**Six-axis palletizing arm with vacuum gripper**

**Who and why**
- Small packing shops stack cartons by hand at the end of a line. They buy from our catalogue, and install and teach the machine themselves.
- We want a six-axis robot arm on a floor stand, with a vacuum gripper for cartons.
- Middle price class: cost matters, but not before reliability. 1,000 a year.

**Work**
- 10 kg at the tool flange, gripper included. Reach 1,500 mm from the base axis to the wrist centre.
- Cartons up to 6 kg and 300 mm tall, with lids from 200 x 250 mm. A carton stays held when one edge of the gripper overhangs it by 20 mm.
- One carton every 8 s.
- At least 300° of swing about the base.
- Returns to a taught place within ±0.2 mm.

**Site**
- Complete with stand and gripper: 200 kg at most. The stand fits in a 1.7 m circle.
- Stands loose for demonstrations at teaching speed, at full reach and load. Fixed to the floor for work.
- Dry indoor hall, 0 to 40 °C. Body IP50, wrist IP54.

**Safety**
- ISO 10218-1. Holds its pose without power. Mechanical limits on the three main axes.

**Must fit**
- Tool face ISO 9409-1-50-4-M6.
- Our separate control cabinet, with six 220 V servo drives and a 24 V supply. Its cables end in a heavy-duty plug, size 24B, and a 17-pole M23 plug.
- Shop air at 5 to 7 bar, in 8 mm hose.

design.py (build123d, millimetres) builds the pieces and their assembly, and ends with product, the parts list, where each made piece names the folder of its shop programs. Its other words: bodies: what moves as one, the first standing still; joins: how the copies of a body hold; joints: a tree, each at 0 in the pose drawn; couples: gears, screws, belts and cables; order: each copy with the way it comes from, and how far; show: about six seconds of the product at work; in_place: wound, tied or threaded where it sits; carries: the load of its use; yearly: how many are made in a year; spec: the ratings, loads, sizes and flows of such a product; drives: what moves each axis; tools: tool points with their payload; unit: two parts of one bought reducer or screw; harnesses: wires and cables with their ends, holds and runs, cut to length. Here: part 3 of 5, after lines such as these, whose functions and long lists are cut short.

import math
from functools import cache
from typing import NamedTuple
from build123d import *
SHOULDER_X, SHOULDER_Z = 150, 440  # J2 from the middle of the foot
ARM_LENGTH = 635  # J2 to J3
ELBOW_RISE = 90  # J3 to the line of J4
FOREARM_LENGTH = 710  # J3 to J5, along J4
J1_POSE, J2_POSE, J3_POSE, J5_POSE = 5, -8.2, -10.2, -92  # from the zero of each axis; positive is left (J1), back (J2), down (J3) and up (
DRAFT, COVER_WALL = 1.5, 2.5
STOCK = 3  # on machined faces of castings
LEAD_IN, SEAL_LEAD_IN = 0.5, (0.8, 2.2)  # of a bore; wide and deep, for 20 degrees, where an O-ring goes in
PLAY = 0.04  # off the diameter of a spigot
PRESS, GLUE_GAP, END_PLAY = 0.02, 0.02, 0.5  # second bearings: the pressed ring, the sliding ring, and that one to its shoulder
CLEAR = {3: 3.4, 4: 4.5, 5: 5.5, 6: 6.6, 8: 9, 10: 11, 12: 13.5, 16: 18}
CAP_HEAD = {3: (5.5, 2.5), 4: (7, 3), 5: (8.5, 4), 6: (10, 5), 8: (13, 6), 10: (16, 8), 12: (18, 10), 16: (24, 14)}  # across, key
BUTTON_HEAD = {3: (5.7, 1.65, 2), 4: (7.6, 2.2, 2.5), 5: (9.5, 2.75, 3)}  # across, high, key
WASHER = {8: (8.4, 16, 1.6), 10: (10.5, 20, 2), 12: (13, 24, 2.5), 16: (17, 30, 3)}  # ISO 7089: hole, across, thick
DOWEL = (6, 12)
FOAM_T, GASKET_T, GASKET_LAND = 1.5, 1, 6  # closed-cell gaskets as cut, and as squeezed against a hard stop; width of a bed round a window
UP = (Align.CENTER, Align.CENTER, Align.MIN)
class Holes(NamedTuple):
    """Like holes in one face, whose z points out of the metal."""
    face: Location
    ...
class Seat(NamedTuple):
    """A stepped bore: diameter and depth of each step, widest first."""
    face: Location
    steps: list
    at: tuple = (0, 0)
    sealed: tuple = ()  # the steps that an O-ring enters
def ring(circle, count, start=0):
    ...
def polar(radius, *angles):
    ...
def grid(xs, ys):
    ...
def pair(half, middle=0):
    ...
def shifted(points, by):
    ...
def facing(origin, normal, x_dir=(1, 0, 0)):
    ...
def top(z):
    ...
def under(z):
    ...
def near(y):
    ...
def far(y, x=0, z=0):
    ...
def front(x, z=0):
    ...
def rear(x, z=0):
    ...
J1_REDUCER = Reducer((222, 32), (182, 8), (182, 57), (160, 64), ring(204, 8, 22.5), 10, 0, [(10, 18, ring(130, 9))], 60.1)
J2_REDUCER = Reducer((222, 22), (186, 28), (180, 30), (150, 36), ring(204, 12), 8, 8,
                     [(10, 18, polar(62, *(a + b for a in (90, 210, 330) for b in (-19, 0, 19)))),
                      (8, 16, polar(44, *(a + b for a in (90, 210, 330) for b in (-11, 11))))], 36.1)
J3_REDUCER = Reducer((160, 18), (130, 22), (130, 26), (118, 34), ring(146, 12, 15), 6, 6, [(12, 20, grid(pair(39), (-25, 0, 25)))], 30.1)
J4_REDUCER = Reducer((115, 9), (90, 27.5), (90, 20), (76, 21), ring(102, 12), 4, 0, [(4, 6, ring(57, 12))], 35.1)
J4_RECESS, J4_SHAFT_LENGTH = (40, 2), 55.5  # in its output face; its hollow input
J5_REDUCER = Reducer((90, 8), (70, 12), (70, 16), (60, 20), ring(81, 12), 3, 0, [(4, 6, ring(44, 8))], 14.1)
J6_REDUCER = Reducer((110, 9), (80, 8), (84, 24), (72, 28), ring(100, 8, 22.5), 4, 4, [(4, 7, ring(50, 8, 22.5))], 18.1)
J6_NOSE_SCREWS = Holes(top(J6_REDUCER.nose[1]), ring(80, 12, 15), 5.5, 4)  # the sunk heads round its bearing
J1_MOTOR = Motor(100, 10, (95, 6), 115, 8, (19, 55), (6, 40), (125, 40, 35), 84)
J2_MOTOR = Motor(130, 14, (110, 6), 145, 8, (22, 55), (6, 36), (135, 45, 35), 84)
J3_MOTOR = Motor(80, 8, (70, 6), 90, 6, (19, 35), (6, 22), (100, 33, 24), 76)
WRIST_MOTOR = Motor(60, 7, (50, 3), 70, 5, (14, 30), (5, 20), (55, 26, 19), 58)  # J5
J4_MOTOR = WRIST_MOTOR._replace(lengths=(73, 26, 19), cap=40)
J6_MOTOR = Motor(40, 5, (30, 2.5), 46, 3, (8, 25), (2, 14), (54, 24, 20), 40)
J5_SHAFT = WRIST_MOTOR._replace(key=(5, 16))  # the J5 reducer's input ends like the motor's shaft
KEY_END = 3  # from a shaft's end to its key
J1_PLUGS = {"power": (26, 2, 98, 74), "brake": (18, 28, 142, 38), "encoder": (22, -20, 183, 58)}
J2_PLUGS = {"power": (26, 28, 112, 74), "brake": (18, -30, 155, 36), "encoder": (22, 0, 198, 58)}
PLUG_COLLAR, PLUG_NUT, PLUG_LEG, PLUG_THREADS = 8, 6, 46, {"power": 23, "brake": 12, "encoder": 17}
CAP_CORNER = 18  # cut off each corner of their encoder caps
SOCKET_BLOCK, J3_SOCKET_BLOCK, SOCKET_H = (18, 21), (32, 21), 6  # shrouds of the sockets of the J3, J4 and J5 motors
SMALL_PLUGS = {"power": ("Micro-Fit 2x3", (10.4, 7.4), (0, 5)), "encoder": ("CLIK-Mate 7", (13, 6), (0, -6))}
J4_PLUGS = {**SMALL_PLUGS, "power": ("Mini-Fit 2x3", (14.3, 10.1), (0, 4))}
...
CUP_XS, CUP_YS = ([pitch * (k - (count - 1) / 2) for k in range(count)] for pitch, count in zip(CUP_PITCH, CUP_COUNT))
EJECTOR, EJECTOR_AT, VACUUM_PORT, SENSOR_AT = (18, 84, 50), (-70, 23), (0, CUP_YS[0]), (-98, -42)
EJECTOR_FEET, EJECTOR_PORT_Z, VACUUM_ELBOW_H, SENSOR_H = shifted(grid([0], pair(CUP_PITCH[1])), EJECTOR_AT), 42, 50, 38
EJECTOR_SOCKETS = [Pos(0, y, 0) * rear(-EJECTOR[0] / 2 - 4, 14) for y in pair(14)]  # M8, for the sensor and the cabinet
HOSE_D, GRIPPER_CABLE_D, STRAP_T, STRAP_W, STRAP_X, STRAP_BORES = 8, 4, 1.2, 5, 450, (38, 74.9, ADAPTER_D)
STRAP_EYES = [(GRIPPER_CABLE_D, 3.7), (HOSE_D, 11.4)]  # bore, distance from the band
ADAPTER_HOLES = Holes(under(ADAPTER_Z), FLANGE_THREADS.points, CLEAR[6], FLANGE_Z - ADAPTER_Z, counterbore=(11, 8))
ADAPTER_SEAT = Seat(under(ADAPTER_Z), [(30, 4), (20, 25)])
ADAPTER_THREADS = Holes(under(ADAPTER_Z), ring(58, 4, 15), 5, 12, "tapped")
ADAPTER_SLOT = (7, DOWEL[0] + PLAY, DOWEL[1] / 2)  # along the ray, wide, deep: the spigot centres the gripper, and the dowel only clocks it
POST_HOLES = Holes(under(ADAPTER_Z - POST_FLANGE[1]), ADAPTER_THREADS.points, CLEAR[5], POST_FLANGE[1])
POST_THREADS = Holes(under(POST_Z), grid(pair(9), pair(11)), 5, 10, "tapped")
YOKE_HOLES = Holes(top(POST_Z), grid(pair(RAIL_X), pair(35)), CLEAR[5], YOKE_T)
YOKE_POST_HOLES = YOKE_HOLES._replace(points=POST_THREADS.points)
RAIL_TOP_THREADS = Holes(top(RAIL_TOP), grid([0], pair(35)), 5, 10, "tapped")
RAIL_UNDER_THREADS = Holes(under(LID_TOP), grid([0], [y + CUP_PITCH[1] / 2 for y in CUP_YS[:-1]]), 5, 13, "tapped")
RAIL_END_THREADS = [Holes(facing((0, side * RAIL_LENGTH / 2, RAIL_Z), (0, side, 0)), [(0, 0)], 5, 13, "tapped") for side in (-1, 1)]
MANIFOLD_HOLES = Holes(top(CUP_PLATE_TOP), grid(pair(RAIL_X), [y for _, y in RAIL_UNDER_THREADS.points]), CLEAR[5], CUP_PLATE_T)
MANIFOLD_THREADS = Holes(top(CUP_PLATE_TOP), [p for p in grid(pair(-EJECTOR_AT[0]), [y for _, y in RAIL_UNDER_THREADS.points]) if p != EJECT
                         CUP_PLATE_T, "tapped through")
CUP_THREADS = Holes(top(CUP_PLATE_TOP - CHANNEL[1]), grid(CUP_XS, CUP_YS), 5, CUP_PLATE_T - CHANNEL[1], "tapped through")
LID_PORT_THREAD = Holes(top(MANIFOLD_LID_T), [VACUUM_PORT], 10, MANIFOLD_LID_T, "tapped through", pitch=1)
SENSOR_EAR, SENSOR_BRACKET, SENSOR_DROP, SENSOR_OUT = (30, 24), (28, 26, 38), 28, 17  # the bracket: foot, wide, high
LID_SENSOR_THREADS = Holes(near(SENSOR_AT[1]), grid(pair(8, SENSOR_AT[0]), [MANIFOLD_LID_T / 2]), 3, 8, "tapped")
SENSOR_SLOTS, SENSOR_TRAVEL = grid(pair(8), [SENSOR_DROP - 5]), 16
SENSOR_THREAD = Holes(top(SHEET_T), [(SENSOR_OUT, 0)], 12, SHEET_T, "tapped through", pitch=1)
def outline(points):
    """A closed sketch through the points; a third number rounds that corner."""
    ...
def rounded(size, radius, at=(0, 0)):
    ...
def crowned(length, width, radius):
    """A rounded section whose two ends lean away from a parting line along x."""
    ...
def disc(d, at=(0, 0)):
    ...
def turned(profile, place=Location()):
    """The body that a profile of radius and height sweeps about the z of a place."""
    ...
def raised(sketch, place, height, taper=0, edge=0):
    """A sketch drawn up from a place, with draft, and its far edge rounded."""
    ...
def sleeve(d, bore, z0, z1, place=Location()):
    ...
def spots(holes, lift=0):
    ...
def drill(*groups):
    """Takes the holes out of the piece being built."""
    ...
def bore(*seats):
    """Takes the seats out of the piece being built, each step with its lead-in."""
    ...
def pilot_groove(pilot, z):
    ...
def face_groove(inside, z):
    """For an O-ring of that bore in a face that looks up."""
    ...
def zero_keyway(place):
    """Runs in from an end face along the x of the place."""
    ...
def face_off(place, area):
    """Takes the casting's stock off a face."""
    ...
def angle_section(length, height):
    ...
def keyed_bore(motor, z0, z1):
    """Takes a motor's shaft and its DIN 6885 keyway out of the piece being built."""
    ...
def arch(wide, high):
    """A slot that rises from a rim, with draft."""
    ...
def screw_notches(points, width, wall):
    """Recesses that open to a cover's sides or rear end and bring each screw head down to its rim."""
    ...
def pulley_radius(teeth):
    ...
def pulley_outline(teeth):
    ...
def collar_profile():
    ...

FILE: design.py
def make_collar():
    """Joins the forearm to the J4 output; its skirt covers the reducer's flange."""
    with BuildPart() as collar:
        add(turned(collar_profile(), front(0)))
        bore(COLLAR_REAR_SEAT, COLLAR_FRONT_SEAT)
        add(sleeve(COLLAR_FLOOR_D, J4_RECESS[0] - PLAY, 0, COLLAR_PILOT_H, rear(J4_OUTPUT_X)), mode=Mode.SUBTRACT)
        drill(COLLAR_HOLES, COLLAR_THREADS, COLLAR_LINER_THREADS, COLLAR_DOWEL)
        zero_keyway(COLLAR_KEYWAY)
    return collar.part


def liner_profile():
    (flange, thick), r, end = LINER_FLANGE, LINER_D / 2 - 0.1, COLLAR_WEB - LINER_START
    return [(0, end), (r - LEAD_IN, end), (r, end - LEAD_IN), (r, 0), (flange / 2, 0), (flange / 2, -thick), (0, -thick)]


def make_cable_liner():
    """Keeps the wrist cables off the fast shaft of J4"""
    with BuildPart() as liner:
        revolve(Plane.XZ * outline(liner_profile()), Axis.Z)
        Hole(LINER_BORE / 2)
        drill(LINER_HOLES)
    return liner.part


def forearm_skin(start=COLLAR_END, end=FOREARM_END):
    return turned([(0, start), (NOSE_D / 2, start), *FOREARM_SKIN, (FOREARM_NECK_D / 2, end), (0, end)], front(0) * Rot(0, 0, 15))


def forearm_room(past):
    start, end = COLLAR_END - past, FOREARM_END + past
    return turned([(0, start), (FOREARM_ROOM[0][0], start), *FOREARM_ROOM, (FOREARM_ROOM[-1][0], end), (0, end)], front(0))


def make_forearm():
    with BuildPart() as forearm:
        add(forearm_skin())
        add(sleeve(FOREARM_SPIGOT[0] - PLAY, 0, 0, FOREARM_SPIGOT[1], front(FOREARM_END)))
        chamfer(forearm.edges().sort_by(Axis.X)[-1], LEAD_IN)
        add(forearm_room(10), mode=Mode.SUBTRACT)
        bore(FOREARM_SEAT)
        drill(*FOREARM_SCALLOPS, FOREARM_REAR_HOLES, FOREARM_FRONT_HOLES, *FOREARM_DOWELS)
    return forearm.part


# ================================================================ wrist
def fork_outline(inset=0):
    """The oblong of cheeks and covers."""
    lean = math.degrees(math.asin((FORK_R - FORK_REAR_R) / FORK_SPAN))
    nose = polar(FORK_R - inset, -90 - lean, 0, 90 + lean)
    tail = shifted(polar(FORK_REAR_R - inset, 90 + lean, 180, 270 - lean), (-FORK_SPAN, 0))
    with BuildSketch(mode=Mode.PRIVATE) as side:
        with BuildLine():
            ThreePointArc(*nose)
            Line(nose[2], tail[0])
            ThreePointArc(*tail)
            Line(tail[2], nose[0])
        make_face()
    return side.face()


@cache
def fork_skin():
    with BuildPart() as skin:
        for side in (-1, 1):
            add(raised(fork_outline(), near(0), side * (FORK_HALF + STOCK), 1))
        add(sleeve(FOREARM_NECK_D, 0, FORK_NECK_X - STOCK, -FORK_SPAN, front(0) * Rot(0, 0, 15)))
    return skin.part


@cache
def fork_rooms():
    """The gap between the cheeks, the J5 motor's room and the two shallow trays under the covers."""
    with BuildPart() as gap:
        add(raised(rounded((200, 2 * FORK_GAP), 8, (FORK_GAP_X + 100, 0)), top(-FORK_R - 25), 2 * FORK_R + 50))
        add(raised(disc(2 * FORK_BOSS_R + 1), near(-FORK_GAP), -FORK_GAP - FORK_BOSS_Y, DRAFT, 2), mode=Mode.SUBTRACT)
    with BuildSketch() as bay:
        add(fork_outline(FORK_RIM + 1.5))
        split(bisect_by=Plane.YZ.offset(FORK_ROOM_X), keep=Keep.BOTTOM)
        fillet(bay.vertices().group_by(Axis.X)[-1], 8)
    with BuildPart() as room:
        shelf = J5_PLATE_Y + FORK_SHELF_T
        add(raised(bay.face(), far(shelf), FORK_FLOOR + 1 - shelf))
        add(raised(bay.face(), near(J5_PLATE_Y - 2), FORK_FLOOR + J5_PLATE_Y - 1))
        add(raised(rounded(FORK_MOTOR_WINDOW, 6, (-FORK_SPAN, 0)), near(0), FORK_FLOOR))
        add(sleeve(FORK_NECK_BORE, 0, FORK_NECK_X - STOCK, -FORK_SPAN, front(0)))
        add(raised(disc(BRIDGE_D, FORK_BRIDGE), top(-FORK_NECK_BORE / 2), FORK_NECK_BORE), mode=Mode.SUBTRACT)
        add(raised(disc(HORN[0]), Pos(*FORK_BRIDGE) * rear(0), HORN[1], edge=2), mode=Mode.SUBTRACT)
    trays = [raised(fork_outline(FORK_RIM + 1), face, FORK_HALF + STOCK - FORK_FLOOR, -2) for face in (near(-FORK_FLOOR), far(FORK_FLOOR))]
    trays[1] -= raised(disc(FORK_ZERO_BOSS_D, FORK_ZERO_HOLE.points[0]), far(FORK_FLOOR), FORK_HALF + STOCK - FORK_FLOOR, 2)
    return gap.part, room.part, *trays


def make_wrist_fork():
    with BuildPart() as fork:
        add(fork_skin())
        for room in fork_rooms():
            add(room, mode=Mode.SUBTRACT)
        for face in (near(-FORK_HALF), far(FORK_HALF), rear(FORK_NECK_X)):
            face_off(face, disc(3 * FORK_SPAN))
        add(raised(motor_plate_bed(), near(J5_PLATE_Y), STOCK), mode=Mode.SUBTRACT)
        with BuildSketch(Plane(FORK_STRIP)):
            SlotOverall(*FORK_STRIP_SIZE[::-1], rotation=90)
        extrude(amount=STOCK, mode=Mode.SUBTRACT)
        bore(FORK_J5_SEAT, FORK_TRUNNION_SEAT, FORK_NECK_SEAT)
        drill(*FORK_COVER_THREADS, FORK_J5_THREADS, FORK_PLATE_THREADS, FORK_TRUNNION_THREADS, FORK_NECK_THREADS, FORK_DOWEL, FORK_ZERO_HOLE,
              FORK_EARTH_THREADS, FORK_CLIP_THREAD)
    return fork.part


def motor_plate_bed():
    with BuildSketch(mode=Mode.PRIVATE) as bed:
        with Locations((-FORK_SPAN, 0)):
            Circle(MOTOR_PLATE[1] / 2 + 1.5)
            Rectangle(FORK_MOTOR_WINDOW[0] + 8, 2 * MOTOR_PLATE[1], mode=Mode.INTERSECT)
        fillet(bed.vertices(), 6)
    return bed.face()


def wrist_cover_form(wall=0):
    """The outside of a wrist cover, or with a wall the room in it."""
    with BuildPart(mode=Mode.PRIVATE) as form:
        add(raised(fork_outline(1 + wall), top(0), WRIST_COVER_H - wall, 3, WRIST_COVER_EDGE - wall))
        add(screw_notches(WRIST_COVER_POINTS, 7, 0.8 * wall), mode=Mode.SUBTRACT)
        if not wall:
            add(raised(rounded(WRIST_COVER_PANEL, 3, (-FORK_SPAN / 2, 0)), top(WRIST_COVER_H), -0.6, 10), mode=Mode.SUBTRACT)
            add([raised(disc(COVER_FOOT_D, at), top(0), -GASKET_T, DRAFT) for at in WRIST_COVER_POINTS])  # feet that set the gasket's squeeze
    return form.part


def make_wrist_cover():
    with BuildPart() as cover:
        add(wrist_cover_form())
        add(wrist_cover_form(COVER_WALL), mode=Mode.SUBTRACT)
        drill(WRIST_COVER_HOLES)
    return cover.part


def make_wrist_gasket():
    with BuildPart() as gasket:
        with BuildSketch():
            add(fork_outline(1))
            add(fork_outline(FORK_RIM + 2.5), mode=Mode.SUBTRACT)
            with Locations(*WRIST_COVER_POINTS):
                Circle(COVER_FOOT_D / 2, mode=Mode.SUBTRACT)
        extrude(amount=FOAM_T)
    return gasket.part


def trunnion_profile():
    (flange, thick), pilot, journal = TRUNNION_FLANGE, (TRUNNION_D - TRUNNION_FLOAT) / 2, (WRIST_BEARING[0] + PRESS) / 2
    shoulder = WRIST_BOSS_Y - TRUNNION_Y
    end = shoulder - WRIST_BEARING[2] - 1
    return [(0, thick), (flange / 2, thick), (flange / 2, 0), (pilot, 0), (pilot, -7), (journal + 1.5, -10), (journal + 1.5, shoulder), (journal, shoulder),
            (journal, end + LEAD_IN), (journal - LEAD_IN, end), (0, end)]


def make_trunnion():
    """Brings the second J5 bearing in with it, after the screws of the J5 output"""
    with BuildPart() as trunnion:
        revolve(Plane.XZ * outline(trunnion_profile()), Axis.Z)
        bore(TRUNNION_SEAT)
        drill(TRUNNION_HOLES, TRUNNION_JACKS)
    return trunnion.part


def guide_profile():
    r, spigot, (flange, thick), end = GUIDE_D / 2, (WRIST_BEARING_SEAT.steps[1][0] - GUIDE_PLAY) / 2, GUIDE_FLANGE, GUIDE_END - GUIDE_Y
    return [(0, end), (r - LEAD_IN, end), (r, end - LEAD_IN), (r, GUIDE_SPIGOT + thick), (flange / 2, GUIDE_SPIGOT + thick), (flange / 2, GUIDE_SPIGOT),
            (spigot, GUIDE_SPIGOT), (spigot, LEAD_IN), (spigot - LEAD_IN, 0), (0, 0)]


def make_wire_guide():
    """Turns inside the trunnion with the wrist body, to which the tip of a screw keys it. The J6 leads wind round its end and are tied there,
    so that J5 puts no twist on their way to the motor"""
    with BuildPart() as guide:
        revolve(Plane.XZ * outline(guide_profile()), Axis.Z)
        bore(GUIDE_SEAT)
        drill(GUIDE_WINDOW, GUIDE_TIE_HOLES, GUIDE_KEY_HOLE)
    return guide.part


@cache
def wrist_skin():
    r, low = J6_REDUCER.flange[0] / 2, WRIST_BOTTOM - STOCK
    with BuildPart() as skin:
        add(raised(crowned(*WRIST_SECTION, WRIST_CORNER), top(WRIST_FLANGE_TOP - 2), WRIST_TOP + 6 - WRIST_FLANGE_TOP))
        add(turned([(0, low), (r, low), (r, 18, 30), (38, WRIST_TOP - 1, 14), (0, WRIST_TOP + 1)]), mode=Mode.INTERSECT)
        add(turned([(0, low - 1), (r, low + 0.5), (r, WRIST_FLANGE_TOP, 2), (30, WRIST_FLANGE_TOP + 3), (0, WRIST_FLANGE_TOP + 3)]))
        add(raised(disc(WRIST_PAD_D + 2), near(-15), -15 - WRIST_PAD_Y + STOCK, 2))
        add(raised(disc(WRIST_PAD_D + 2), far(15), WRIST_BOSS_Y - 15 + STOCK, 2))
        add(raised(rounded(ZERO_BOSS, 5), far(30, 0, -J5_ZERO_R), ZERO_BOSS_Y - 30, 2))
    return skin.part


def wrist_room():
    with BuildPart(mode=Mode.PRIVATE) as room:
        add(raised(rounded(WRIST_ROOM, 16), top(WRIST_BOTTOM - 30), WRIST_TOP - WRIST_BOTTOM + 30))
        add(turned([(0, WRIST_BOTTOM - 30), (48, WRIST_BOTTOM - 30), (48, 16, 24), (34, WRIST_TOP - 7, 8), (0, WRIST_TOP - 5)]), mode=Mode.INTERSECT)
    return room.part


def make_wrist_body():
    with BuildPart() as body:
        add(wrist_skin())
        add(wrist_room(), mode=Mode.SUBTRACT)
        face_off(under(WRIST_BOTTOM), disc(J6_REDUCER.flange[0] + 10))
        for face in (near(WRIST_PAD_Y), far(WRIST_BOSS_Y)):
            face_off(face, disc(WRIST_PAD_D + 6))
        bore(WRIST_OUTPUT_SEAT, WRIST_BEARING_SEAT, WRIST_J6_SEAT)
        drill(WRIST_OUTPUT_HOLES, WRIST_J6_THREADS, WRIST_ZERO_HOLES, WRIST_GUIDE_THREAD)
    return body.part


def j6_mount_profile():
    r, pilot, step = J6_REDUCER.flange[0] / 2, (WRIST_J6_SEAT.steps[0][0] - PLAY) / 2, WRIST_BOTTOM + 8.5
    return [(0, J6_MOTOR_Z), (J6_BOSS[0] / 2, J6_MOTOR_Z), (J6_BOSS[0] / 2, step), (pilot - LEAD_IN, step), (pilot, step - LEAD_IN), (pilot, WRIST_BOTTOM),
            (r, WRIST_BOTTOM), (r, J6_SEAT_Z), (0, J6_SEAT_Z)]


def make_j6_motor_mount():
    """Centres the J6 motor on its reducer, and both in the wrist body; with an O-ring to each it roofs the grease room."""
    profile = j6_mount_profile()
    with BuildPart() as mount:
        revolve(Plane.XZ * outline(profile), Axis.Z)
        bore(J6_MOUNT_SEAT)
        with Locations(*[(0, y, profile[2][1]) for y in pair(J6_BOSS[1])]):
            Box(*J6_BOSS, J6_MOTOR_Z - profile[2][1], align=UP, mode=Mode.SUBTRACT)
        face_groove(J6_MOTOR_RING, J6_MOTOR_Z)
        drill(J6_MOUNT_HOLES, J6_MOUNT_THREADS, J6_EARTH_THREAD)
    return mount.part


def tool_flange_profile():
    r, rim, lip = FLANGE_D / 2, J6_REDUCER.output[0] / 2 + 2, J6_OUTPUT_Z + 3
    return [(0, lip), (rim, lip), (rim, J6_OUTPUT_Z - 4), (r, J6_OUTPUT_Z - 10), (r, FLANGE_Z + LEAD_IN), (r - LEAD_IN, FLANGE_Z), (0, FLANGE_Z)]


def make_tool_flange():
    """Its face is to ISO 9409-1-50-4-M6."""
    with BuildPart() as flange:
        revolve(Plane.XZ * outline(tool_flange_profile()), Axis.Z)
        bore(FLANGE_OUTPUT_SEAT, FLANGE_TOOL_SEAT)
        drill(FLANGE_HOLES, FLANGE_THREADS, FLANGE_DOWEL, FLANGE_ZERO_HOLE)
    return flange.part


# ================================================================ gripper
def adapter_profile():
    r, pilot, end = ADAPTER_D / 2, (FLANGE_RECESS[0] - PLAY) / 2, FLANGE_Z + FLANGE_RECESS[1] - 1
    return [(0, end), (pilot - LEAD_IN, end), (pilot, end - LEAD_IN), (pilot, FLANGE_Z), (r - 1, FLANGE_Z), (r, FLANGE_Z - 1), (r, ADAPTER_Z + 1),
            (r - 1, ADAPTER_Z), (0, ADAPTER_Z)]


def make_gripper_adapter():
    long, wide, deep = ADAPTER_SLOT
    with BuildPart() as adapter:
        revolve(Plane.XZ * outline(adapter_profile()), Axis.Z)
        bore(ADAPTER_SEAT)
        drill(ADAPTER_HOLES, ADAPTER_THREADS)
        with BuildSketch(Plane.XY.offset(FLANGE_Z)):
            with Locations(*FLANGE_DOWEL.points):
                SlotOverall(long, wide)
        extrude(amount=-deep, mode=Mode.SUBTRACT)
    return adapter.part


def post_profile():
    r, pilot, (flange, thick), end = POST_D / 2, (ADAPTER_SEAT.steps[0][0] - PLAY) / 2, POST_FLANGE, ADAPTER_Z + 3
    return [(0, end), (pilot - LEAD_IN, end), (pilot, end - LEAD_IN), (pilot, ADAPTER_Z), (flange / 2, ADAPTER_Z), (flange / 2, ADAPTER_Z - thick),
            (r, ADAPTER_Z - thick), (r, POST_Z), (0, POST_Z)]


def make_gripper_post():
    with BuildPart() as post:
        revolve(Plane.XZ * outline(post_profile()), Axis.Z)
        drill(POST_HOLES, POST_THREADS)
    return post.part


def make_gripper_yoke():
    with BuildPart() as yoke:
        extrude(Pos(0, 0, RAIL_TOP) * rounded(YOKE_SIZE, 6), YOKE_T)
        drill(YOKE_HOLES, YOKE_POST_HOLES)
    return yoke.part


def make_gripper_rail():
    with BuildPart() as rail:
        with Locations((0, 0, RAIL_Z)):
            Box(RAIL_SECTION[0], RAIL_LENGTH, RAIL_SECTION[1])
        drill(RAIL_TOP_THREADS, RAIL_UNDER_THREADS, *RAIL_END_THREADS)
    return rail.part


def make_gripper_side_plate():
    with BuildPart() as plate:
        with BuildSketch():
            RectangleRounded(*SIDE_PLATE, 5)
            with Locations(*grid([x + step for x in pair(RAIL_X) for step in (-14, 0, 14)], [0])):
                Circle(CLEAR[5] / 2, mode=Mode.SUBTRACT)
        extrude(amount=SIDE_PLATE_T)
    return plate.part


def manifold_outline():
    with BuildSketch(mode=Mode.PRIVATE) as sketch:
        RectangleRounded(*MANIFOLD, 6)
        with Locations(*MANIFOLD_HOLES.points, *MANIFOLD_THREADS.points):
            Circle(CLEAR[5] / 2, mode=Mode.SUBTRACT)
    return sketch.sketch


def make_manifold_lid():
    with BuildPart() as lid:
        with BuildSketch():
            add(manifold_outline())
            with Locations(SENSOR_AT):  # ear for the carton sensor's bracket
                RectangleRounded(*SENSOR_EAR, 1, align=(Align.CENTER, Align.MIN))
        extrude(amount=MANIFOLD_LID_T)
        drill(LID_PORT_THREAD, LID_SENSOR_THREADS)
    return lid.part


def sensor_slots():
    with BuildSketch(mode=Mode.PRIVATE) as slots:
        with Locations(*SENSOR_SLOTS):
            SlotCenterToCenter(SENSOR_TRAVEL, CLEAR[3], rotation=90)
    return slots.sketch


def make_sensor_bracket():
    """Its slots set the height of the carton sensor."""
    foot, wide, high = SENSOR_BRACKET
    with BuildPart() as bracket:
        extrude(Plane.XZ * angle_section(foot, high), wide / 2, both=True)
        extrude(Plane.YZ * sensor_slots(), SHEET_T, mode=Mode.SUBTRACT)
        drill(SENSOR_THREAD)
    return bracket.part


def channels(width):
    """One along each row of cups, and one that joins the rows"""
    with BuildSketch(mode=Mode.PRIVATE) as comb:
        with Locations(*grid([0], CUP_YS)):
            SlotCenterToCenter(2 * CUP_XS[-1], width)
        SlotCenterToCenter(2 * CUP_YS[-1], width, rotation=90)
    return comb.sketch


def make_manifold_gasket():
    """Lies in a bed over the channels; the screws clamp metal to metal beside it"""
    with BuildPart() as gasket:
        with BuildSketch():
            add(channels(GASKET_BED - 1))
            with Locations(VACUUM_PORT):
                Circle(CHANNEL[0] / 2, mode=Mode.SUBTRACT)
        extrude(amount=FOAM_T)
    return gasket.part

def make_cup_plate():
    with BuildPart() as plate:
        extrude(Pos(0, 0, CUP_PLATE_TOP) * rounded(MANIFOLD, 6), -CUP_PLATE_T)
        for width, depth in ((GASKET_BED, GASKET_T), CHANNEL):
            extrude(Pos(0, 0, CUP_PLATE_TOP) * channels(width), -depth, mode=Mode.SUBTRACT)
        drill(MANIFOLD_HOLES, MANIFOLD_THREADS, CUP_THREADS)
    return plate.part


# ================================================================ bought parts
def hex_socket(key, z, depth):
    with BuildSketch(mode=Mode.PRIVATE) as socket:
        RegularPolygon(key / 2, 6, major_radius=False)
    add(raised(socket.face(), top(z), -depth), mode=Mode.SUBTRACT)


def shank(m, length):
    return [(0, -length), (m / 2 - 0.4, -length), (m / 2, 0.4 - length), (m / 2, 0)]


@cache
def make_screw(standard, m, length):
    if standard == "ISO4762":
        (across, key), high = CAP_HEAD[m], m
        head = [(across / 2, 0), (across / 2, 0.9 * m), (across / 2 - 0.1 * m, m), (0, m)]
    else:
        across, high, key = BUTTON_HEAD[m]
        head = [(across / 2, 0), (across / 2, 0.15 * high), (0.45 * across, 0.4 * high), (0.62 * key, high), (0, high)]
    with BuildPart() as screw:
        revolve(Plane.XZ * outline(shank(m, length) + head), Axis.Z)
        hex_socket(key, high, 0.55 * high)
    return screw.part


def make_washer(hole, across, thick):
    with BuildPart() as washer:
        Cylinder(across / 2, thick, align=UP)
        Hole(hole / 2)
    return washer.part


def make_grease_plug():
    with BuildPart() as plug:
        revolve(Plane.XZ * outline(shank(10, 8) + [(7, 0), (7, 3), (0, 3)]), Axis.Z)
        hex_socket(5, 3, 5)
    return plug.part


def make_drain_plug():
    """Its thread is tapered; drawn straight"""
    with BuildPart() as plug:
        revolve(Plane.XZ * outline(shank(10, 8) + [(0, 0)]), Axis.Z)
        hex_socket(5, 0, 4)
    return plug.part


def make_earth_bar():
    with BuildPart() as bar:
        Box(*EARTH_BAR, align=UP)
        with Locations(*[(x, 0, EARTH_BAR[2]) for x in EARTH_WAY_XS]):
            Cylinder(3, 3, align=UP)
        drill(EARTH_BAR_HOLES, Holes(near(-EARTH_BAR[1] / 2), grid(EARTH_WAY_XS, [EARTH_BAR[2] / 2]), 4.5, EARTH_BAR[1]))
    return bar.part


def make_dowel():
    with BuildPart() as dowel:
        Cylinder(DOWEL[0] / 2, DOWEL[1], align=UP)
        chamfer(dowel.edges().filter_by(GeomType.CIRCLE), LEAD_IN)
    return dowel.part


def make_lock_nut():
    with BuildPart() as nut:
        with BuildSketch():
            RegularPolygon(4, 6, major_radius=False)
        extrude(amount=4.7)
        Cylinder(3.6, 6.2, align=UP)
        Hole(2.5)
    return nut.part


def make_clip(axis, screw=CLIP_SCREW, hole=5.3):
    tail = screw + CLIP_END
    r, bend, upper = axis - CLIP_T / 2, CLIP_BEND + CLIP_T / 2, CLIP_LEGS - CLIP_T / 2
    fall = math.degrees(math.asin((axis - upper - bend) / (r + bend)))
    (x, _), = polar(r + bend, fall)
    with BuildPart() as clip:
        with BuildLine(Plane.XZ) as path:
            Line((tail, CLIP_T / 2), (0, CLIP_T / 2))
            CenterArc((0, axis), r, -90, -270 - fall)
            CenterArc((x, upper + bend), bend, 180 - fall, 90 + fall)
            Line((x, upper), (tail, upper))
        with BuildSketch(Plane(rear(tail, CLIP_T / 2))):
            Rectangle(CLIP_W, CLIP_T)
        sweep(path=path.line)
        drill(Holes(top(CLIP_LEGS), [(screw, 0)], hole, CLIP_LEGS))
    return clip.part


def make_sealing_cap():
    """A steel cup under 0.5 of rubber, 0.2 over its bore as DIN 3760 has it; drawn as one solid"""
    with BuildPart() as cap:
        revolve(Plane.XZ * outline([(0, -4), (10.1, -4), (10.1, -0.6), (9.6, 0), (8.6, 0), (8.6, -2.8), (0, -2.8)]), Axis.Z)
    return cap.part


def make_o_ring(inside):
    """As it sits, stretched into its groove."""
    with BuildPart() as seal:
        Torus((inside + O_RING) / 2, O_RING / 2)
    return seal.part


def make_shaft_seal():
    shaft, outside, wide = TUBE_SEAL[0] / 2 - 0.3, TUBE_SEAL[1] / 2 + 0.1, TUBE_SEAL[2]  # lip and rubber case as they are when free
    with BuildPart() as seal:
        revolve(Plane.XZ * outline([(outside, 0), (outside, wide), (shaft + 1.5, wide), (shaft, 3), (shaft, 2), (shaft + 2.5, 2), (shaft + 3, wide - 2),
                                    (outside - 2, wide - 2), (outside - 2, 0)]), Axis.Z)
    return seal.part


def make_bearing_ring(size, outer):
    inside, outside, wide = size
    race = inside + 0.35 * (outside - inside)
    return make_washer(race + 0.06, outside, wide) if outer else make_washer(inside, race, wide)


def output_profile(unit, gap=0.0):
    r, back = (unit.output[0] - PLAY) / 2 + gap, 4 - unit.pilot[1] - gap
    return [(0, back), (r, back), (r, 3 - gap), (r + 2, 3 - gap), (r + 2, 11 + gap), (r, 11 + gap), (r, unit.output[1] - LEAD_IN),
            (r - LEAD_IN, unit.output[1]), (0, unit.output[1])]


def make_reducer_case(unit):
    (flange, thick), long, end = unit.flange, unit.pilot[1], unit.nose[1]
    pilot, nose = unit.pilot[0] - PLAY, unit.nose[0] - PLAY
    with BuildPart() as case:
        revolve(Plane.XZ * outline([(0, -long), (pilot / 2 - 1, -long), (pilot / 2, 1 - long), (pilot / 2, 0), (flange / 2, 0), (flange / 2, thick - LEAD_IN),
                                    (flange / 2 - LEAD_IN, thick), (nose / 2, thick), (nose / 2, end - 1), (nose / 2 - 1, end), (0, end)]), Axis.Z)
        revolve(Plane.XZ * outline(output_profile(unit, 0.04)), Axis.Z, mode=Mode.SUBTRACT)
        Hole(unit.bore / 2)
        drill(Holes(top(thick), unit.bolts, CLEAR[unit.bolt], thick, counterbore=(CAP_HEAD[unit.bolt][0] + 1, unit.sunk) if unit.sunk else ()))
        if unit in GREASED:
            pilot_groove(unit.pilot[0], -O_RING_Z)
        if unit is J6_REDUCER:
            drill(J6_NOSE_SCREWS)
            with Locations(*spots(J6_NOSE_SCREWS, -J6_NOSE_SCREWS.depth)):
                Cylinder(1.9, 3, align=UP)
    return case.part


def make_reducer_output(unit):
    with BuildPart() as output:
        revolve(Plane.XZ * outline(output_profile(unit)), Axis.Z)
        Hole(unit.bore / 2)
        drill(*[Holes(top(unit.output[1]), points, m, depth) for m, depth, points in unit.threads])
        if unit in GREASED:
            face_groove(face_ring(unit), unit.output[1])
        if unit is J4_REDUCER:
            bore(Seat(top(unit.output[1]), [J4_RECESS]))
    return output.part


def face_ring(unit):
    return round(unit.bore) + (10 if unit is J6_REDUCER else 20)


def make_j1_input():
    """The hollow sun of the J1 reducer, with the flange that takes the centre gear."""
    seat, end, r = DRUM_Z - GEAR_Z, DRUM_Z - GEAR_BEARING_Z - GEAR_BEARING[2], (GEAR_BORE - GLUE_GAP) / 2
    with BuildPart() as sun:
        revolve(Plane.XZ * outline([(24, 40), (r, 40), (r, seat + 10), (44, seat + 10), (44, seat), (r, seat), (r, end + 1), (r - 1, end), (24, end)]), Axis.Z)
        drill(J1_INPUT_THREADS)
    return sun.part


def make_input_gear(motor, unit, overhang):
    """Sits keyed on a motor's shaft, and reaches into its reducer."""
    start, end = motor.pilot[1] + 1.5, motor.shaft[1] + overhang
    with BuildPart() as gear:
        add(sleeve(unit.bore - 0.1, CLEAR[shaft_thread(motor)], start, end))
        chamfer(gear.edges().group_by(Axis.Z)[-1].sort_by(SortBy.LENGTH)[-1], 1)
        keyed_bore(motor, start, motor.shaft[1])
    return gear.part


def make_j4_input():
    with BuildPart() as shaft:
        add(sleeve(J4_REDUCER.bore - 0.1, J4_INPUT_BORE, J4_INPUT_X - NOSE_X, J4_INPUT_X - NOSE_X + J4_SHAFT_LENGTH))
        add(sleeve(J4_INPUT_D, J4_INPUT_BORE, J4_INPUT_X - NOSE_X, -J4_REDUCER.pilot[1] - 0.4))
        drill(J4_INPUT_THREADS)
    return shaft.part


def make_j5_input():
    start = J5_PLATE_Y - J5_SEAT_Y + J5_REDUCER.flange[1]
    with BuildPart() as shaft:
        add(sleeve(J5_SHAFT.shaft[0], 0, start - J5_SHAFT.shaft[1], J5_REDUCER.nose[1]))
        add(under(start) * key_shape(J5_SHAFT), mode=Mode.SUBTRACT)
    return shaft.part


def shaft_thread(motor):
    return 6 if motor.shaft[0] > 14 else 3


def motor_section(motor, across):
    """A motor's square, its corners relieved for the flange screws."""
    with BuildSketch(mode=Mode.PRIVATE) as section:
        RectangleRounded(across, across, across / 8)
        corner = motor.circle / math.sqrt(8) - CAP_HEAD[motor.bolt][0] / 2 - 1
        with GridLocations(2 * corner + 40, 2 * corner + 40, 2, 2):
            RectangleRounded(40, 40, motor.bolt, mode=Mode.SUBTRACT)
    return section.face()


def socket_block(place, size, depth, plugs):
    """The shroud of a motor's sockets."""
    add(raised(rounded(size, 1), place, -depth))
    add([raised(rounded(mouth, 0.4, at), place, -4.5) for _, mouth, at in plugs.values()], mode=Mode.SUBTRACT)


def receptacle(motor, plugs, kind):
    _, y, z, _ = plugs[kind]
    return Pos((motor.cap if kind == "encoder" else motor.frame) / 2 + PLUG_COLLAR, y, -z)


def plug_collar(motor, plugs, kind):
    add(sleeve(PLUG_THREADS[kind], 0, -PLUG_COLLAR - 3, 0, receptacle(motor, plugs, kind) * front(0)))


def make_stator(motor, plugs=None):
    long, (pilot, high) = motor.lengths[0], motor.pilot
    with BuildPart() as stator:
        extrude(rounded((motor.frame, motor.frame), motor.frame / 6), -motor.flange)
        extrude(motor_section(motor, motor.frame), -long)
        Cylinder((pilot - PLAY) / 2, high, align=UP)
        add(sleeve(0.5 * motor.frame + 1, 0, 10 - long, -12), mode=Mode.SUBTRACT)
        Hole(motor.shaft[0] / 2 + 1.53)
        drill(Holes(top(0), ring(motor.circle, 4, 45), CLEAR[motor.bolt], motor.flange))
        if high > 5:
            pilot_groove(pilot, O_RING_Z)
        if plugs:
            plug_collar(motor, plugs, "power")
        if motor is J3_MOTOR:
            socket_block(J3_SOCKETS, J3_SOCKET_BLOCK, 20, J3_PLUGS)
        if motor is J6_MOTOR:
            add(raised(rounded(J6_COWL[:2], 1), J6_OUTLET, -J6_COWL[2]))
    return stator.part


def key_shape(motor):
    wide, long = motor.key
    middle = facing((motor.shaft[0] / 2 - 0.6 * wide, 0, motor.shaft[1] - KEY_END - long / 2), (1, 0, 0), (0, 0, 1))
    with BuildSketch(mode=Mode.PRIVATE) as slot:
        SlotOverall(long, wide)
    return raised(slot.face(), middle, wide)


def make_key(motor):
    with BuildPart() as key:
        add(key_shape(motor))
    return key.part


def make_rotor(motor):
    (d, end), (stator, brake, _) = motor.shaft, motor.lengths
    r, drum, tail, shoulder = d / 2 + 1.5, motor.frame / 4, -stator - brake - 8, motor.pilot[1] + 1
    with BuildPart() as rotor:
        revolve(Plane.XZ * outline([(0, tail), (r, tail), (r, 10.1 - stator), (drum, 10.1 - stator), (drum, -12.1), (r, -12.1), (r, shoulder), (d / 2, shoulder),
                                    (d / 2, end - LEAD_IN), (d / 2 - LEAD_IN, end), (0, end)]), Axis.Z)
        add(key_shape(motor), mode=Mode.SUBTRACT)
        drill(shaft_end_thread(motor))
    return rotor.part


def shaft_end_thread(motor):
    return Holes(top(motor.shaft[1]), [(0, 0)], shaft_thread(motor), 2.5 * shaft_thread(motor))


def make_brake(motor, plugs=None):
    stator, long, _ = motor.lengths
    with BuildPart() as brake:
        extrude(Pos(0, 0, -stator) * motor_section(motor, motor.frame - 1), -long)
        Hole(motor.shaft[0] / 2 + 1.6)
        if plugs:
            plug_collar(motor, plugs, "brake")
    return brake.part


def make_encoder(motor, plugs=None):
    start = -sum(motor.lengths[:2])
    with BuildPart() as encoder:
        with BuildSketch(mode=Mode.PRIVATE) as octagon:
            Rectangle(motor.cap, motor.cap)
            chamfer(octagon.vertices(), CAP_CORNER)
        section = octagon.face() if plugs else motor_section(motor, motor.cap)
        add(raised(section, top(start), -motor.lengths[2], edge=3 if plugs or motor is J4_MOTOR else 0))
        add(sleeve(motor.shaft[0] + 3.2, 0, start - 8.5, start), mode=Mode.SUBTRACT)
        if plugs:
            plug_collar(motor, plugs, "encoder")
        if motor is WRIST_MOTOR:
            socket_block(WRIST_SOCKETS, SOCKET_BLOCK, SOCKET_H, SMALL_PLUGS)
        if motor is J4_MOTOR:
            socket_block(J4_SOCKETS, SOCKET_BLOCK, 12, J4_PLUGS)
    return encoder.part


def make_angled_plug(kind):
    d, _, _, reach = J1_PLUGS[kind]
    r, long = d / 2, reach - PLUG_COLLAR
    with BuildPart() as plug:
        add(sleeve(d + 4, PLUG_THREADS[kind], -PLUG_NUT, 0, front(0)))
        add(turned([(0, 0), (r + 2, 0), (r + 2, 0.3 * long), (r, 0.3 * long + 1), (r, long + r, 0.7 * r), (0, long + r)], front(0)))
        add(turned([(0, 0), (r - 1, 0), (r - 1, PLUG_LEG - 20), (r + 1, PLUG_LEG - 19), (r + 1, PLUG_LEG - 6), (r - 3, PLUG_LEG), (0, PLUG_LEG)], Pos(long, 0, 0)))
    return plug.part


def make_pulley(teeth, flanges=2):
    r, teeth_z = pulley_radius(teeth), PULLEY_START + PULLEY_HUB + PULLEY_FLANGE
    end = teeth_z + PULLEY_FACE + PULLEY_FLANGE
    with BuildPart() as pulley:
        add(sleeve(28, 0, PULLEY_START, teeth_z))
        add([sleeve(2 * r + 4, 0, z, z + PULLEY_FLANGE) for z in (teeth_z - PULLEY_FLANGE, end - PULLEY_FLANGE)[:flanges]])
        extrude(Pos(0, 0, teeth_z) * pulley_outline(teeth), PULLEY_FACE)
        keyed_bore(WRIST_MOTOR, PULLEY_START, end)
        drill(PULLEY_THREAD)
    return pulley.part


def make_set_screw(m, length):
    with BuildPart() as screw:
        revolve(Plane.XZ * outline(shank(m, length) + [(0, 0)]), Axis.Z)
        hex_socket(m / 2, 0, m / 2 + 0.5)
    return screw.part


def make_belt(driving, driven, centres):
    """Round the motor's pulley at the origin and the driven one on x."""
    r1, r2 = (pulley_radius(n) + BELT_LAND for n in (driving, driven))
    lean = math.degrees(math.asin((r2 - r1) / centres))

    def loop(out):
        small, big = polar(r1 + out, 90 + lean, 180, 270 - lean), shifted(polar(r2 + out, -90 - lean, 0, 90 + lean), (centres, 0))
        return Wire([Edge.make_three_point_arc(*small), Edge.make_line(small[2], big[0]), Edge.make_three_point_arc(*big), Edge.make_line(big[2], small[0])])

    with BuildPart() as belt:
        with BuildSketch():
            add(Face(loop(BELT_BACK), [loop(-BELT_LAND)]))
            for side in (-1, 1):  # teeth on the two free runs only
                run = Rot(0, 0, side * lean) * Pos(0, side * (r1 - BELT_LAND))
                tooth = outline([(u, -side * deep) for u, deep in BELT_TOOTH] + [(0, side * 0.3)])
                add([run * Pos(k * BELT_PITCH, 0) * tooth for k in range(3, int(centres / BELT_PITCH) - 2)])
        extrude(amount=BELT_WIDTH / 2, both=True)
    return belt.part


def make_power_socket():
    with BuildPart() as socket:
        extrude(rounded(POWER_FLANGE, 3), 4)
        extrude(rounded(POWER_HOUSING, 4), 28)
        extrude(rounded([v - 1 for v in POWER_CUTOUT], 2), -SOCKET_TAIL)
        extrude(Pos(0, 0, 28) * rounded(POWER_CUTOUT, 2), -14, mode=Mode.SUBTRACT)
        for x, y in grid((-1, 1), (-1, 1)):  # the two latches
            add(raised(outline([(x * 35, 10, 3), (x * 58, 10, 3), (x * 58, 22), (x * 43, 38, 2), (x * 35, 38, 2)]), near(y * 22.2 + 0.8), 1.6))
        drill(Holes(top(4), POWER_SCREWS, CLEAR[POWER_THREADS.d], 4))
    return socket.part


def make_signal_socket():
    with BuildPart() as socket:
        extrude(rounded((26, 26), 2), 4)
        add([sleeve(22, 18, 4, 22), sleeve(SIGNAL_CUTOUT - 0.4, 0, -SOCKET_TAIL, 10)])
        drill(Holes(top(4), grid(pair(10), pair(10)), CLEAR[3], 4))
    return socket.part


def make_cell():
    with BuildPart() as cell:
        Cylinder(CELL[0] / 2, CELL[1])
        fillet(cell.edges().filter_by(GeomType.CIRCLE), 1)
    return cell.part


def make_hood_pillar():
    with BuildPart() as pillar:
        with BuildSketch():
            RegularPolygon(PILLAR[0] / 2, 6, major_radius=False)
        extrude(amount=PILLAR[1])
        revolve(Plane.XZ * outline(shank(PILLAR_THREAD.d, PILLAR[2]) + [(0, 0)]), Axis.Z)
        drill(PILLAR_THREAD)
    return pillar.part


def make_hood_grommet():
    """Grips the three cables of one motor. The slits that they are pressed in by aren't drawn"""
    wide, high = GROMMET
    with BuildPart() as grommet:
        extrude(arch(wide, high), -COVER_WALL)
        for z in (0, -COVER_WALL - GROMMET_LIP):
            extrude(Pos(0, 0, z) * arch(wide + 2 * GROMMET_LIP, high + GROMMET_LIP), GROMMET_LIP)
        drill(*[Holes(top(GROMMET_LIP), [(0, height)], d, COVER_WALL + 2 * GROMMET_LIP) for d, height in GROMMET_HOLES.values()])
    return grommet.part


def make_gland():
    """Two halves that snap together round the conduit once the harness is in, and are then screwed home; drawn as one solid with its seams"""
    with BuildPart() as gland:
        revolve(Plane.XZ * outline(shank(32, 8) + [(17, 0), (17, 10), (19, 10), (19, GLAND_H - 6), (15, GLAND_H), (0, GLAND_H)]), Axis.Z)
        with BuildSketch():
            RegularPolygon(20, 6, major_radius=False)
        extrude(amount=6)
        Hole(GLAND_BORE / 2)
        with Locations(*grid([0], pair(20))):
            Box(0.4, 4, GLAND_H, align=UP, mode=Mode.SUBTRACT)
    return gland.part


def make_hose_strap(bore, turn):
    """A band with one eye for the gripper's cable and one for its hose."""
    with BuildPart() as strap:
        add(sleeve(bore + 2 * STRAP_T, bore, -STRAP_W / 2, STRAP_W / 2))
        for d, out in STRAP_EYES:
            add(sleeve(d + 2 * STRAP_T, d, -STRAP_W / 2, STRAP_W / 2, Pos(0, -bore / 2 - out) * Rot(0, turn, 0)))
    return strap.part


def make_cup_stem():
    with BuildPart() as stem:
        add(sleeve(5, 0, -CUP_STEM - 6, 4.5))
        with BuildSketch():
            RegularPolygon(5, 6, major_radius=False)
        extrude(amount=-CUP_STEM)
        Hole(CUP_RESTRICTOR / 2)
        add(sleeve(CUP_BORE, 0, -CUP_STEM - 6, 3), mode=Mode.SUBTRACT)
    return stem.part


def make_suction_cup():
    r, start = CUP_D / 2, -CUP_STEM
    folds = [(8, 13), (r, 19), (8.5, 25), (r, 31), (8.5, 37), (r, CUP_H)]
    with BuildPart() as cup:
        revolve(Plane.XZ * outline([(2.5, start), (7.5, start), *[(x, start - z) for x, z in folds], *[(x - 1.5, start - z) for x, z in folds[::-1]],
                                    (2.5, start - 8)]), Axis.Z)
    return cup.part


def make_ejector():
    """Ejector with valve, filter and vacuum switch; two screws hold it through its feet."""
    wide, long, high = EJECTOR
    with BuildPart() as ejector:
        extrude(rounded((wide, long + 22), 2), 3)
        extrude(rounded((wide, long - 4), 2), high - 16)
        extrude(rounded((wide - 3, long - 30), 2), high)
        for end in (-1, 1):  # push-in ports
            add(sleeve(14, 0, 0, long / 2 + 2, facing((0, 0, EJECTOR_PORT_Z), (0, end, 0))))
        add([sleeve(8, 0, -4, 0, at) for at in EJECTOR_SOCKETS])
        drill(Holes(top(3), grid([0], pair(CUP_PITCH[1])), CLEAR[4], 3))
    return ejector.part


def make_vacuum_elbow():
    with BuildPart() as elbow:
        revolve(Plane.XZ * outline(shank(10, 5) + [(7, 0), (7, 8), (5.5, 8), (5.5, VACUUM_ELBOW_H - 14), (8, VACUUM_ELBOW_H - 14),
                                                   (8, VACUUM_ELBOW_H + 8, 4), (0, VACUUM_ELBOW_H + 8)]), Axis.Z)
        add(sleeve(14, 0, 0, 22, rear(0, VACUUM_ELBOW_H)))
        add([sleeve(6, 0, -5, VACUUM_ELBOW_H + 3), sleeve(5, 0, 0, 22, rear(0, VACUUM_ELBOW_H))], mode=Mode.SUBTRACT)
    return elbow.part


def make_carton_sensor():
    with BuildPart() as sensor:
        add(sleeve(12, 0, -12, SENSOR_H))
        with BuildSketch():
            RegularPolygon(8.5, 6, major_radius=False, rotation=30)
        extrude(amount=4)
    return sensor.part


# ================================================================ where everything stands
STAND = Rot(0, 0, 45 - J1_POSE)
TURRET = Pos(0, 0, STAND_H)
BASE = TURRET * Rot(0, 0, -J1_POSE)
ARM = TURRET * Pos(SHOULDER_X, 0, SHOULDER_Z) * Rot(0, -J2_POSE, 0)
ELBOW = ARM * Pos(0, 0, ARM_LENGTH) * Rot(0, J3_POSE, 0)
FOREARM = ELBOW * Pos(0, 0, ELBOW_RISE)
FORK = FOREARM * Pos(FOREARM_LENGTH, 0, 0)
WRIST = FORK * Rot(0, -J5_POSE - 90, 0)

PANEL = BASE * BASE_PLATE_THREADS.face
TRAY = BASE * Pos(BOX_REAR, 0, TRAY_Z)
BOARD = TRAY * Pos(BOARD_X, 0, SHEET_T + BOARD_LIFT)
BAR = TRAY * Pos(*EARTH_BAR_AT, SHEET_T)
CELL_CLIPS = [BASE * Pos(LID_X, 0, 0) * under(BOX_TOP) * Rot(0, 0, turn) * Pos(*CELL_AT) for turn in (0, 180)]
CELLS = [at * far(0, 0, CELL_AXIS) for at in CELL_CLIPS]
TUBE = BASE * Pos(0, 0, BASE_ROOF)
GEAR = TURRET * Pos(0, 0, GEAR_Z) * Rot(0, 0, 90)
J1_CASE, J1_CARRIER, J1_SUN = TURRET * under(DRUM_Z), BASE * under(DRUM_Z), TURRET * Rot(0, 0, 90) * under(DRUM_Z)
J2_CASE, J2_CARRIER = TURRET * Pos(SHOULDER_X, 0, SHOULDER_Z) * near(J2_SEAT_Y), ARM * near(J2_SEAT_Y)
J3_CASE, J3_CARRIER = ELBOW * near(J3_SEAT_Y), ARM * Pos(0, 0, ARM_LENGTH) * near(J3_SEAT_Y)
J4_UNIT, J5_UNIT, J6_UNIT = FOREARM * front(NOSE_X), FORK * far(J5_SEAT_Y - J5_REDUCER.flange[1]), WRIST * under(J6_SEAT_Z)
J5_OUTPUT = WRIST * FORK.inverse() * J5_UNIT
M1 = TURRET * facing((0, J1_MOTOR_Y, DRUM_TOP), (0, 0, -1), (-1, 0, 0))
M1_SHAFT = M1 * Rot(0, 0, 90)
PINION = M1_SHAFT * Pos(0, 0, J1_MOTOR.pilot[1] + 1)
M2 = TURRET * facing((SHOULDER_X, J2_MOTOR_Y, SHOULDER_Z), (0, -1, 0), (0, 0, -1))
M3 = ELBOW * facing((0, J3_MOTOR_Y, 0), (0, -1, 0), (0, 0, 1))
M4 = ELBOW * facing((J4_PLATE_X - MOTOR_PLATE_T, 0, J4_MOTOR_Z), (1, 0, 0), (0, 0, -1))
M5 = FORK * facing((-J5_CENTRES, J5_PLATE_Y, 0), (0, -1, 0))
M6 = WRIST * facing((0, 0, J6_MOTOR_Z), (0, 0, -1), (0, 1, 0))
J4_PULLEY, J5_PULLEY = FOREARM * rear(J4_INPUT_X), FORK * near(J5_PLATE_Y)
LINER, TRUNNION = FOREARM * rear(COLLAR_WEB), FORK * far(TRUNNION_Y)
GLAND_PLATES = [TURRET * near(J2_SEAT_Y) * Pos(*CABLE_PLATE_AT), ELBOW * near(GLAND_Y) * Pos(*GLAND_AT)]
BRACKET = TURRET * Pos(BRACKET_X, BRACKET_Y, DRUM_TOP) * Rot(0, 0, 180)
CLIPS = [TRAY * Pos(TRAY_CLIP_X, 0, SHEET_T) * Rot(0, 0, 90), BRACKET * spots(BRACKET_CLIP_HOLE)[0] * Rot(0, 0, 180) * Pos(-CLIP_SCREW, 0), *CELL_CLIPS]
HOOD = TURRET * top(HOOD_Z)
GROMMETS = [HOOD * at for at in HOOD_SLOTS]
LEAD_CLIP = FORK * spots(FORK_CLIP_THREAD)[0] * Rot(0, 0, -90) * Pos(-LEAD_CLIP_SCREW, 0)
CLIP_SCREW_SEAT = Holes(under(-SHEET_T), [(CLIP_SCREW, 0)], CLEAR[5], SHEET_T)
J1_STOP = TURRET * TURRET_STOP_SEAT.face * Pos(*TURRET_STOP_SEAT.at)
J2_BUFFERS, J3_BUFFERS = [TURRET * holes.face for holes in TURRET_BUFFER_THREADS], [ARM * ARM_BUFFER_THREAD.face, ELBOW * ELBOW_BUFFER_THREAD.face]
LINK_DOWELS = [FOREARM * spots(COLLAR_DOWEL, -DOWEL[1] / 2)[0], FORK * spots(FORK_DOWEL, -DOWEL[1] / 2)[0]]
STRAPS = [GLAND_PLATES[1] * Pos(0, 0, CABLE_PLATE_T + 14), FOREARM * front(STRAP_X), WRIST * under(FLANGE_Z - 6)]
CHEEKS = [FORK * holes.face for holes in FORK_COVER_THREADS]
RAILS = [WRIST * Pos(x, 0, 0) for x in pair(RAIL_X)]
LID = WRIST * Pos(0, 0, LID_TOP)
SENSOR_MOUNT = LID * Pos(*SENSOR_AT, -MANIFOLD_LID_T / 2 - SENSOR_DROP) * Rot(0, 0, -90)
SENSOR = SENSOR_MOUNT * spots(SENSOR_THREAD)[0]
CUPS = [WRIST * Pos(x, y, CUP_PLATE_TOP - CUP_PLATE_T) for x, y in CUP_THREADS.points]
GREASE_PORTS = [frame * at for frame, holes in ((TURRET, TURRET_GREASE_PORT), (TURRET, TURRET_J2_GREASE_PORT), (ARM, ARM_GREASE_PORTS[0]),
                                                (ARM, ARM_GREASE_PORTS[1]), (ELBOW, ELBOW_GREASE_PORTS)) for at in spots(holes)]


def flange_holes(motor):
    return Holes(under(0), ring(motor.circle, 4, 45), motor.bolt, motor.flange)


def screws(body, standard, m, length, frame, holes, lift=0):
    return body, (standard, m, length), [at * spot for at in (frame if isinstance(frame, list) else [frame]) for spot in spots(holes, lift)]

def buffer_screws(body, frame):
    return screws(body, BUTTON, BUFFER_SCREW, 12, frame, Holes(top(BUFFER_FLOOR), [(0, 0)], CLEAR[BUFFER_SCREW], BUFFER_FLOOR))


CAP, BUTTON = "ISO4762", "ISO7380"
PLUGS = {kind: [M1 * receptacle(J1_MOTOR, J1_PLUGS, kind), M2 * receptacle(J2_MOTOR, J2_PLUGS, kind)] for kind in J1_PLUGS}
SCREWS = {  # body, size and places; class 12.9, and set with threadlocker but for the earth screws and those of covers and clips
    "Foot bolt": screws("base", CAP, 16, 60, BASE, FOOT_HOLES, 1),
    "Floor screw": screws("base", BUTTON, 4, 8, BASE, BASE_FLOOR_THREADS, FLOOR_PLATE[1]),
    "Panel screw": screws("base", CAP, 4, 10, BASE, BASE_PLATE_THREADS, SHEET_T),
    "Lid screw": screws("base", CAP, 4, 8, BASE, BASE_LID_THREADS, SHEET_T),
    "Power socket screw": screws("base", CAP, 4, 8, PANEL, POWER_THREADS, 4),
    "Socket screw": screws("base", CAP, 3, 8, PANEL, SOCKET_THREADS, 4),
    "Tray screw": screws("base", BUTTON, 3, 6, TRAY, TRAY_FLANGE_THREADS, SHEET_T),
    "Earth screw": screws("base", CAP, 5, 10, BASE, BASE_EARTH_THREAD, -BASE_EARTH_THREAD.counterbore[1]),
    "Earth bar screw": screws("base", CAP, 4, 16, BAR, EARTH_BAR_HOLES),
    "Tray clip screw": screws("base", BUTTON, 5, 12, CLIPS[0], CLIP_SCREW_SEAT),
    "Cell clip screw": screws("base", BUTTON, 5, 12, CELL_CLIPS, CLIP_SCREW_SEAT),
    "Board screw": screws("base", CAP, 3, 14, BOARD, BOARD_HOLES),
    "Tube screw": screws("base", CAP, 4, 12, TUBE, TUBE_HOLES),
    "J1 carrier screw": screws("base", CAP, 10, 35, BASE, BASE_CARRIER_HOLES),
    "J1 case screw": screws("turret", CAP, 10, 50, TURRET, TURRET_CASE_THREADS, J1_REDUCER.flange[1]),
    "J1 motor screw": screws("turret", CAP, 8, 22, M1, flange_holes(J1_MOTOR), J1_MOTOR.flange),
    "Gear screw": screws("J1 gear", CAP, 5, 20, GEAR, GEAR_HOLES, -GEAR_HOLES.counterbore[1]),
    "Pinion screw": screws("J1 rotor", CAP, 6, 16, M1, shaft_end_thread(J1_MOTOR), 4),
    "Bracket screw": screws("turret", CAP, 4, 10, TURRET, TURRET_BRACKET_THREAD, SHEET_T),
    "Hood ear screw": screws("turret", CAP, 4, 12, HOOD, HOOD_EAR_HOLES),
    "Hood top screw": screws("turret", BUTTON, 5, 10, HOOD, HOOD_TOP_HOLE),
    "Bracket clip screw": screws("turret", BUTTON, 5, 12, CLIPS[1], CLIP_SCREW_SEAT),
    "Stop pin screw": screws("turret", CAP, 8, 12, J1_STOP, STOP_PIN_THREAD, STOP_WASHER[2]),
    "Stop block screw": buffer_screws("turret", J2_BUFFERS),
    "Arm buffer screw": buffer_screws("upper arm", J3_BUFFERS[0]),
    "Elbow buffer screw": buffer_screws("elbow", J3_BUFFERS[1]),
    "Cable plate screw": screws("turret", CAP, 4, 12, TURRET, TURRET_PLATE_THREADS, CABLE_PLATE_T),
    "J2 case screw": screws("turret", CAP, 8, 30, TURRET, TURRET_J2_THREADS, J2_REDUCER.flange[1] - J2_REDUCER.sunk),
    "J2 motor screw": screws("turret", CAP, 8, 25, M2, flange_holes(J2_MOTOR), J2_MOTOR.flange),
    "J2 gear screw": screws("J2 rotor", CAP, 6, 40, M2, shaft_end_thread(J2_MOTOR), INPUT_OVERHANG),
    "J2 carrier screw": screws("upper arm", CAP, 10, 35, ARM, ARM_J2_HOLES[0], WASHER[10][2]),
    "J2 inner screw": screws("upper arm", CAP, 8, 35, ARM, ARM_J2_HOLES[1], WASHER[8][2]),
    "J3 carrier screw": screws("upper arm", CAP, 12, 40, ARM, ARM_J3_HOLES, WASHER[12][2]),
    "Lower tie screw": screws("upper arm", BUTTON, 5, 16, ARM, ARM_TIE_HOLES[0], -2),
    "Upper tie screw": screws("upper arm", BUTTON, 5, 16, ARM, ARM_TIE_HOLES[1], -2),
    "J3 case screw": screws("elbow", CAP, 6, 25, ELBOW, ELBOW_J3_THREADS, J3_REDUCER.flange[1] - J3_REDUCER.sunk),
    "J3 motor screw": screws("elbow", CAP, 6, 18, M3, flange_holes(J3_MOTOR), J3_MOTOR.flange),
    "J3 gear screw": screws("J3 rotor", CAP, 6, 40, M3, shaft_end_thread(J3_MOTOR), INPUT_OVERHANG),
    "Gland screw": screws("elbow", BUTTON, 4, 10, ELBOW, ELBOW_GLAND_THREADS, CABLE_PLATE_T),
    "Nose screw": screws("elbow", BUTTON, 5, 8, ELBOW, ELBOW_NOSE_THREAD, -ELBOW_NOSE_THREAD.counterbore[1]),
    "Elbow cover screw": screws("elbow", CAP, 4, 10, ELBOW, ELBOW_COVER_THREADS, GASKET_T + COVER_WALL),
    "Elbow earth screw": screws("elbow", CAP, 4, 8, ELBOW, ELBOW_EARTH_THREADS),
    "Shield screw": screws("elbow", BUTTON, 4, 8, ELBOW, ELBOW_SHIELD_THREADS, SHIELD_T),
    "Belt lid screw": screws("elbow", BUTTON, 4, 8, ELBOW, ELBOW_LID_THREADS, BELT_LID[1]),
    "J4 case screw": screws("elbow", CAP, 4, 20, ELBOW, ELBOW_J4_THREADS, J4_REDUCER.flange[1]),
    "J4 motor screw": screws("elbow", CAP, 5, 12, M4, flange_holes(WRIST_MOTOR), WRIST_MOTOR.flange),
    "J4 plate screw": screws("elbow", CAP, 4, 12, ELBOW, ELBOW_PLATE_THREADS, MOTOR_PLATE_T),
    "J4 pulley screw": screws("J4 input", CAP, 3, 45, J4_PULLEY, J4_PULLEY_HOLES),
    "Collar screw": screws("forearm", CAP, 4, 16, FOREARM, COLLAR_HOLES),
    "Liner screw": screws("forearm", CAP, 3, 8, LINER, LINER_HOLES),
    "Forearm screw": screws("forearm", CAP, 6, 25, FOREARM, FOREARM_REAR_HOLES),
    "Fork screw": screws("forearm", CAP, 5, 20, FOREARM, FOREARM_FRONT_HOLES),
    "J5 case screw": screws("forearm", CAP, 3, 16, FORK, FORK_J5_THREADS, J5_REDUCER.flange[1]),
    "J5 motor screw": screws("forearm", CAP, 5, 12, M5, flange_holes(WRIST_MOTOR), WRIST_MOTOR.flange),
    "J5 plate screw": screws("forearm", CAP, 4, 12, FORK, FORK_PLATE_THREADS, MOTOR_PLATE_T),
    "Trunnion screw": screws("forearm", BUTTON, 4, 8, TRUNNION, TRUNNION_HOLES),
    "Fork earth screw": screws("forearm", CAP, 4, 6, FORK, FORK_EARTH_THREADS),
    "Lead clip screw": screws("forearm", BUTTON, 4, 10, FORK, FORK_CLIP_THREAD, CLIP_LEGS),
    "Belt cover screw": screws("forearm", CAP, 3, 10, FORK, FORK_COVER_THREADS[0], GASKET_T + COVER_WALL),
    "Wire cover screw": screws("forearm", CAP, 3, 10, FORK, FORK_COVER_THREADS[1], GASKET_T + COVER_WALL),
    "J5 output screw": screws("wrist", CAP, 4, 12, WRIST, WRIST_OUTPUT_HOLES._replace(face=far(WRIST_BOSS_Y - WRIST_BEARING_SEAT.steps[2][1]))),
    "Guide screw": screws("wrist", BUTTON, 4, 16, WRIST, WRIST_GUIDE_THREAD, -WRIST_GUIDE_THREAD.counterbore[1]),
    "Wrist earth screw": screws("wrist", CAP, 4, 6, WRIST, J6_EARTH_THREAD),
    "J6 motor screw": screws("wrist", CAP, 3, 12, M6, flange_holes(J6_MOTOR), J6_MOTOR.flange),
    "J6 case screw": screws("wrist", CAP, 4, 16, WRIST, J6_MOUNT_HOLES, J6_REDUCER.flange[1] - J6_REDUCER.sunk),
    "J6 hub screw": screws("J6 rotor", CAP, 3, 12, M6, shaft_end_thread(J6_MOTOR), HUB_OVERHANG),
    "Flange screw": screws("flange", CAP, 4, 20, WRIST, FLANGE_HOLES, -FLANGE_HOLES.counterbore[1]),
    "Adapter screw": screws("flange", CAP, 6, 20, WRIST, ADAPTER_HOLES, -ADAPTER_HOLES.counterbore[1]),
    "Post screw": screws("flange", CAP, 5, 16, WRIST, POST_HOLES),
    "Yoke screw": screws("flange", CAP, 5, 16, WRIST, POST_THREADS, YOKE_T),
    "Rail screw": screws("flange", CAP, 5, 16, WRIST, YOKE_HOLES),
    "Near side screw": screws("flange", BUTTON, 5, 16, RAILS, RAIL_END_THREADS[0], SIDE_PLATE_T),
    "Far side screw": screws("flange", BUTTON, 5, 16, RAILS, RAIL_END_THREADS[1], SIDE_PLATE_T),
    "Cup plate screw": screws("flange", CAP, 5, 25, RAILS, RAIL_UNDER_THREADS, LID_TOP - CUP_PLATE_TOP + CUP_PLATE_T),
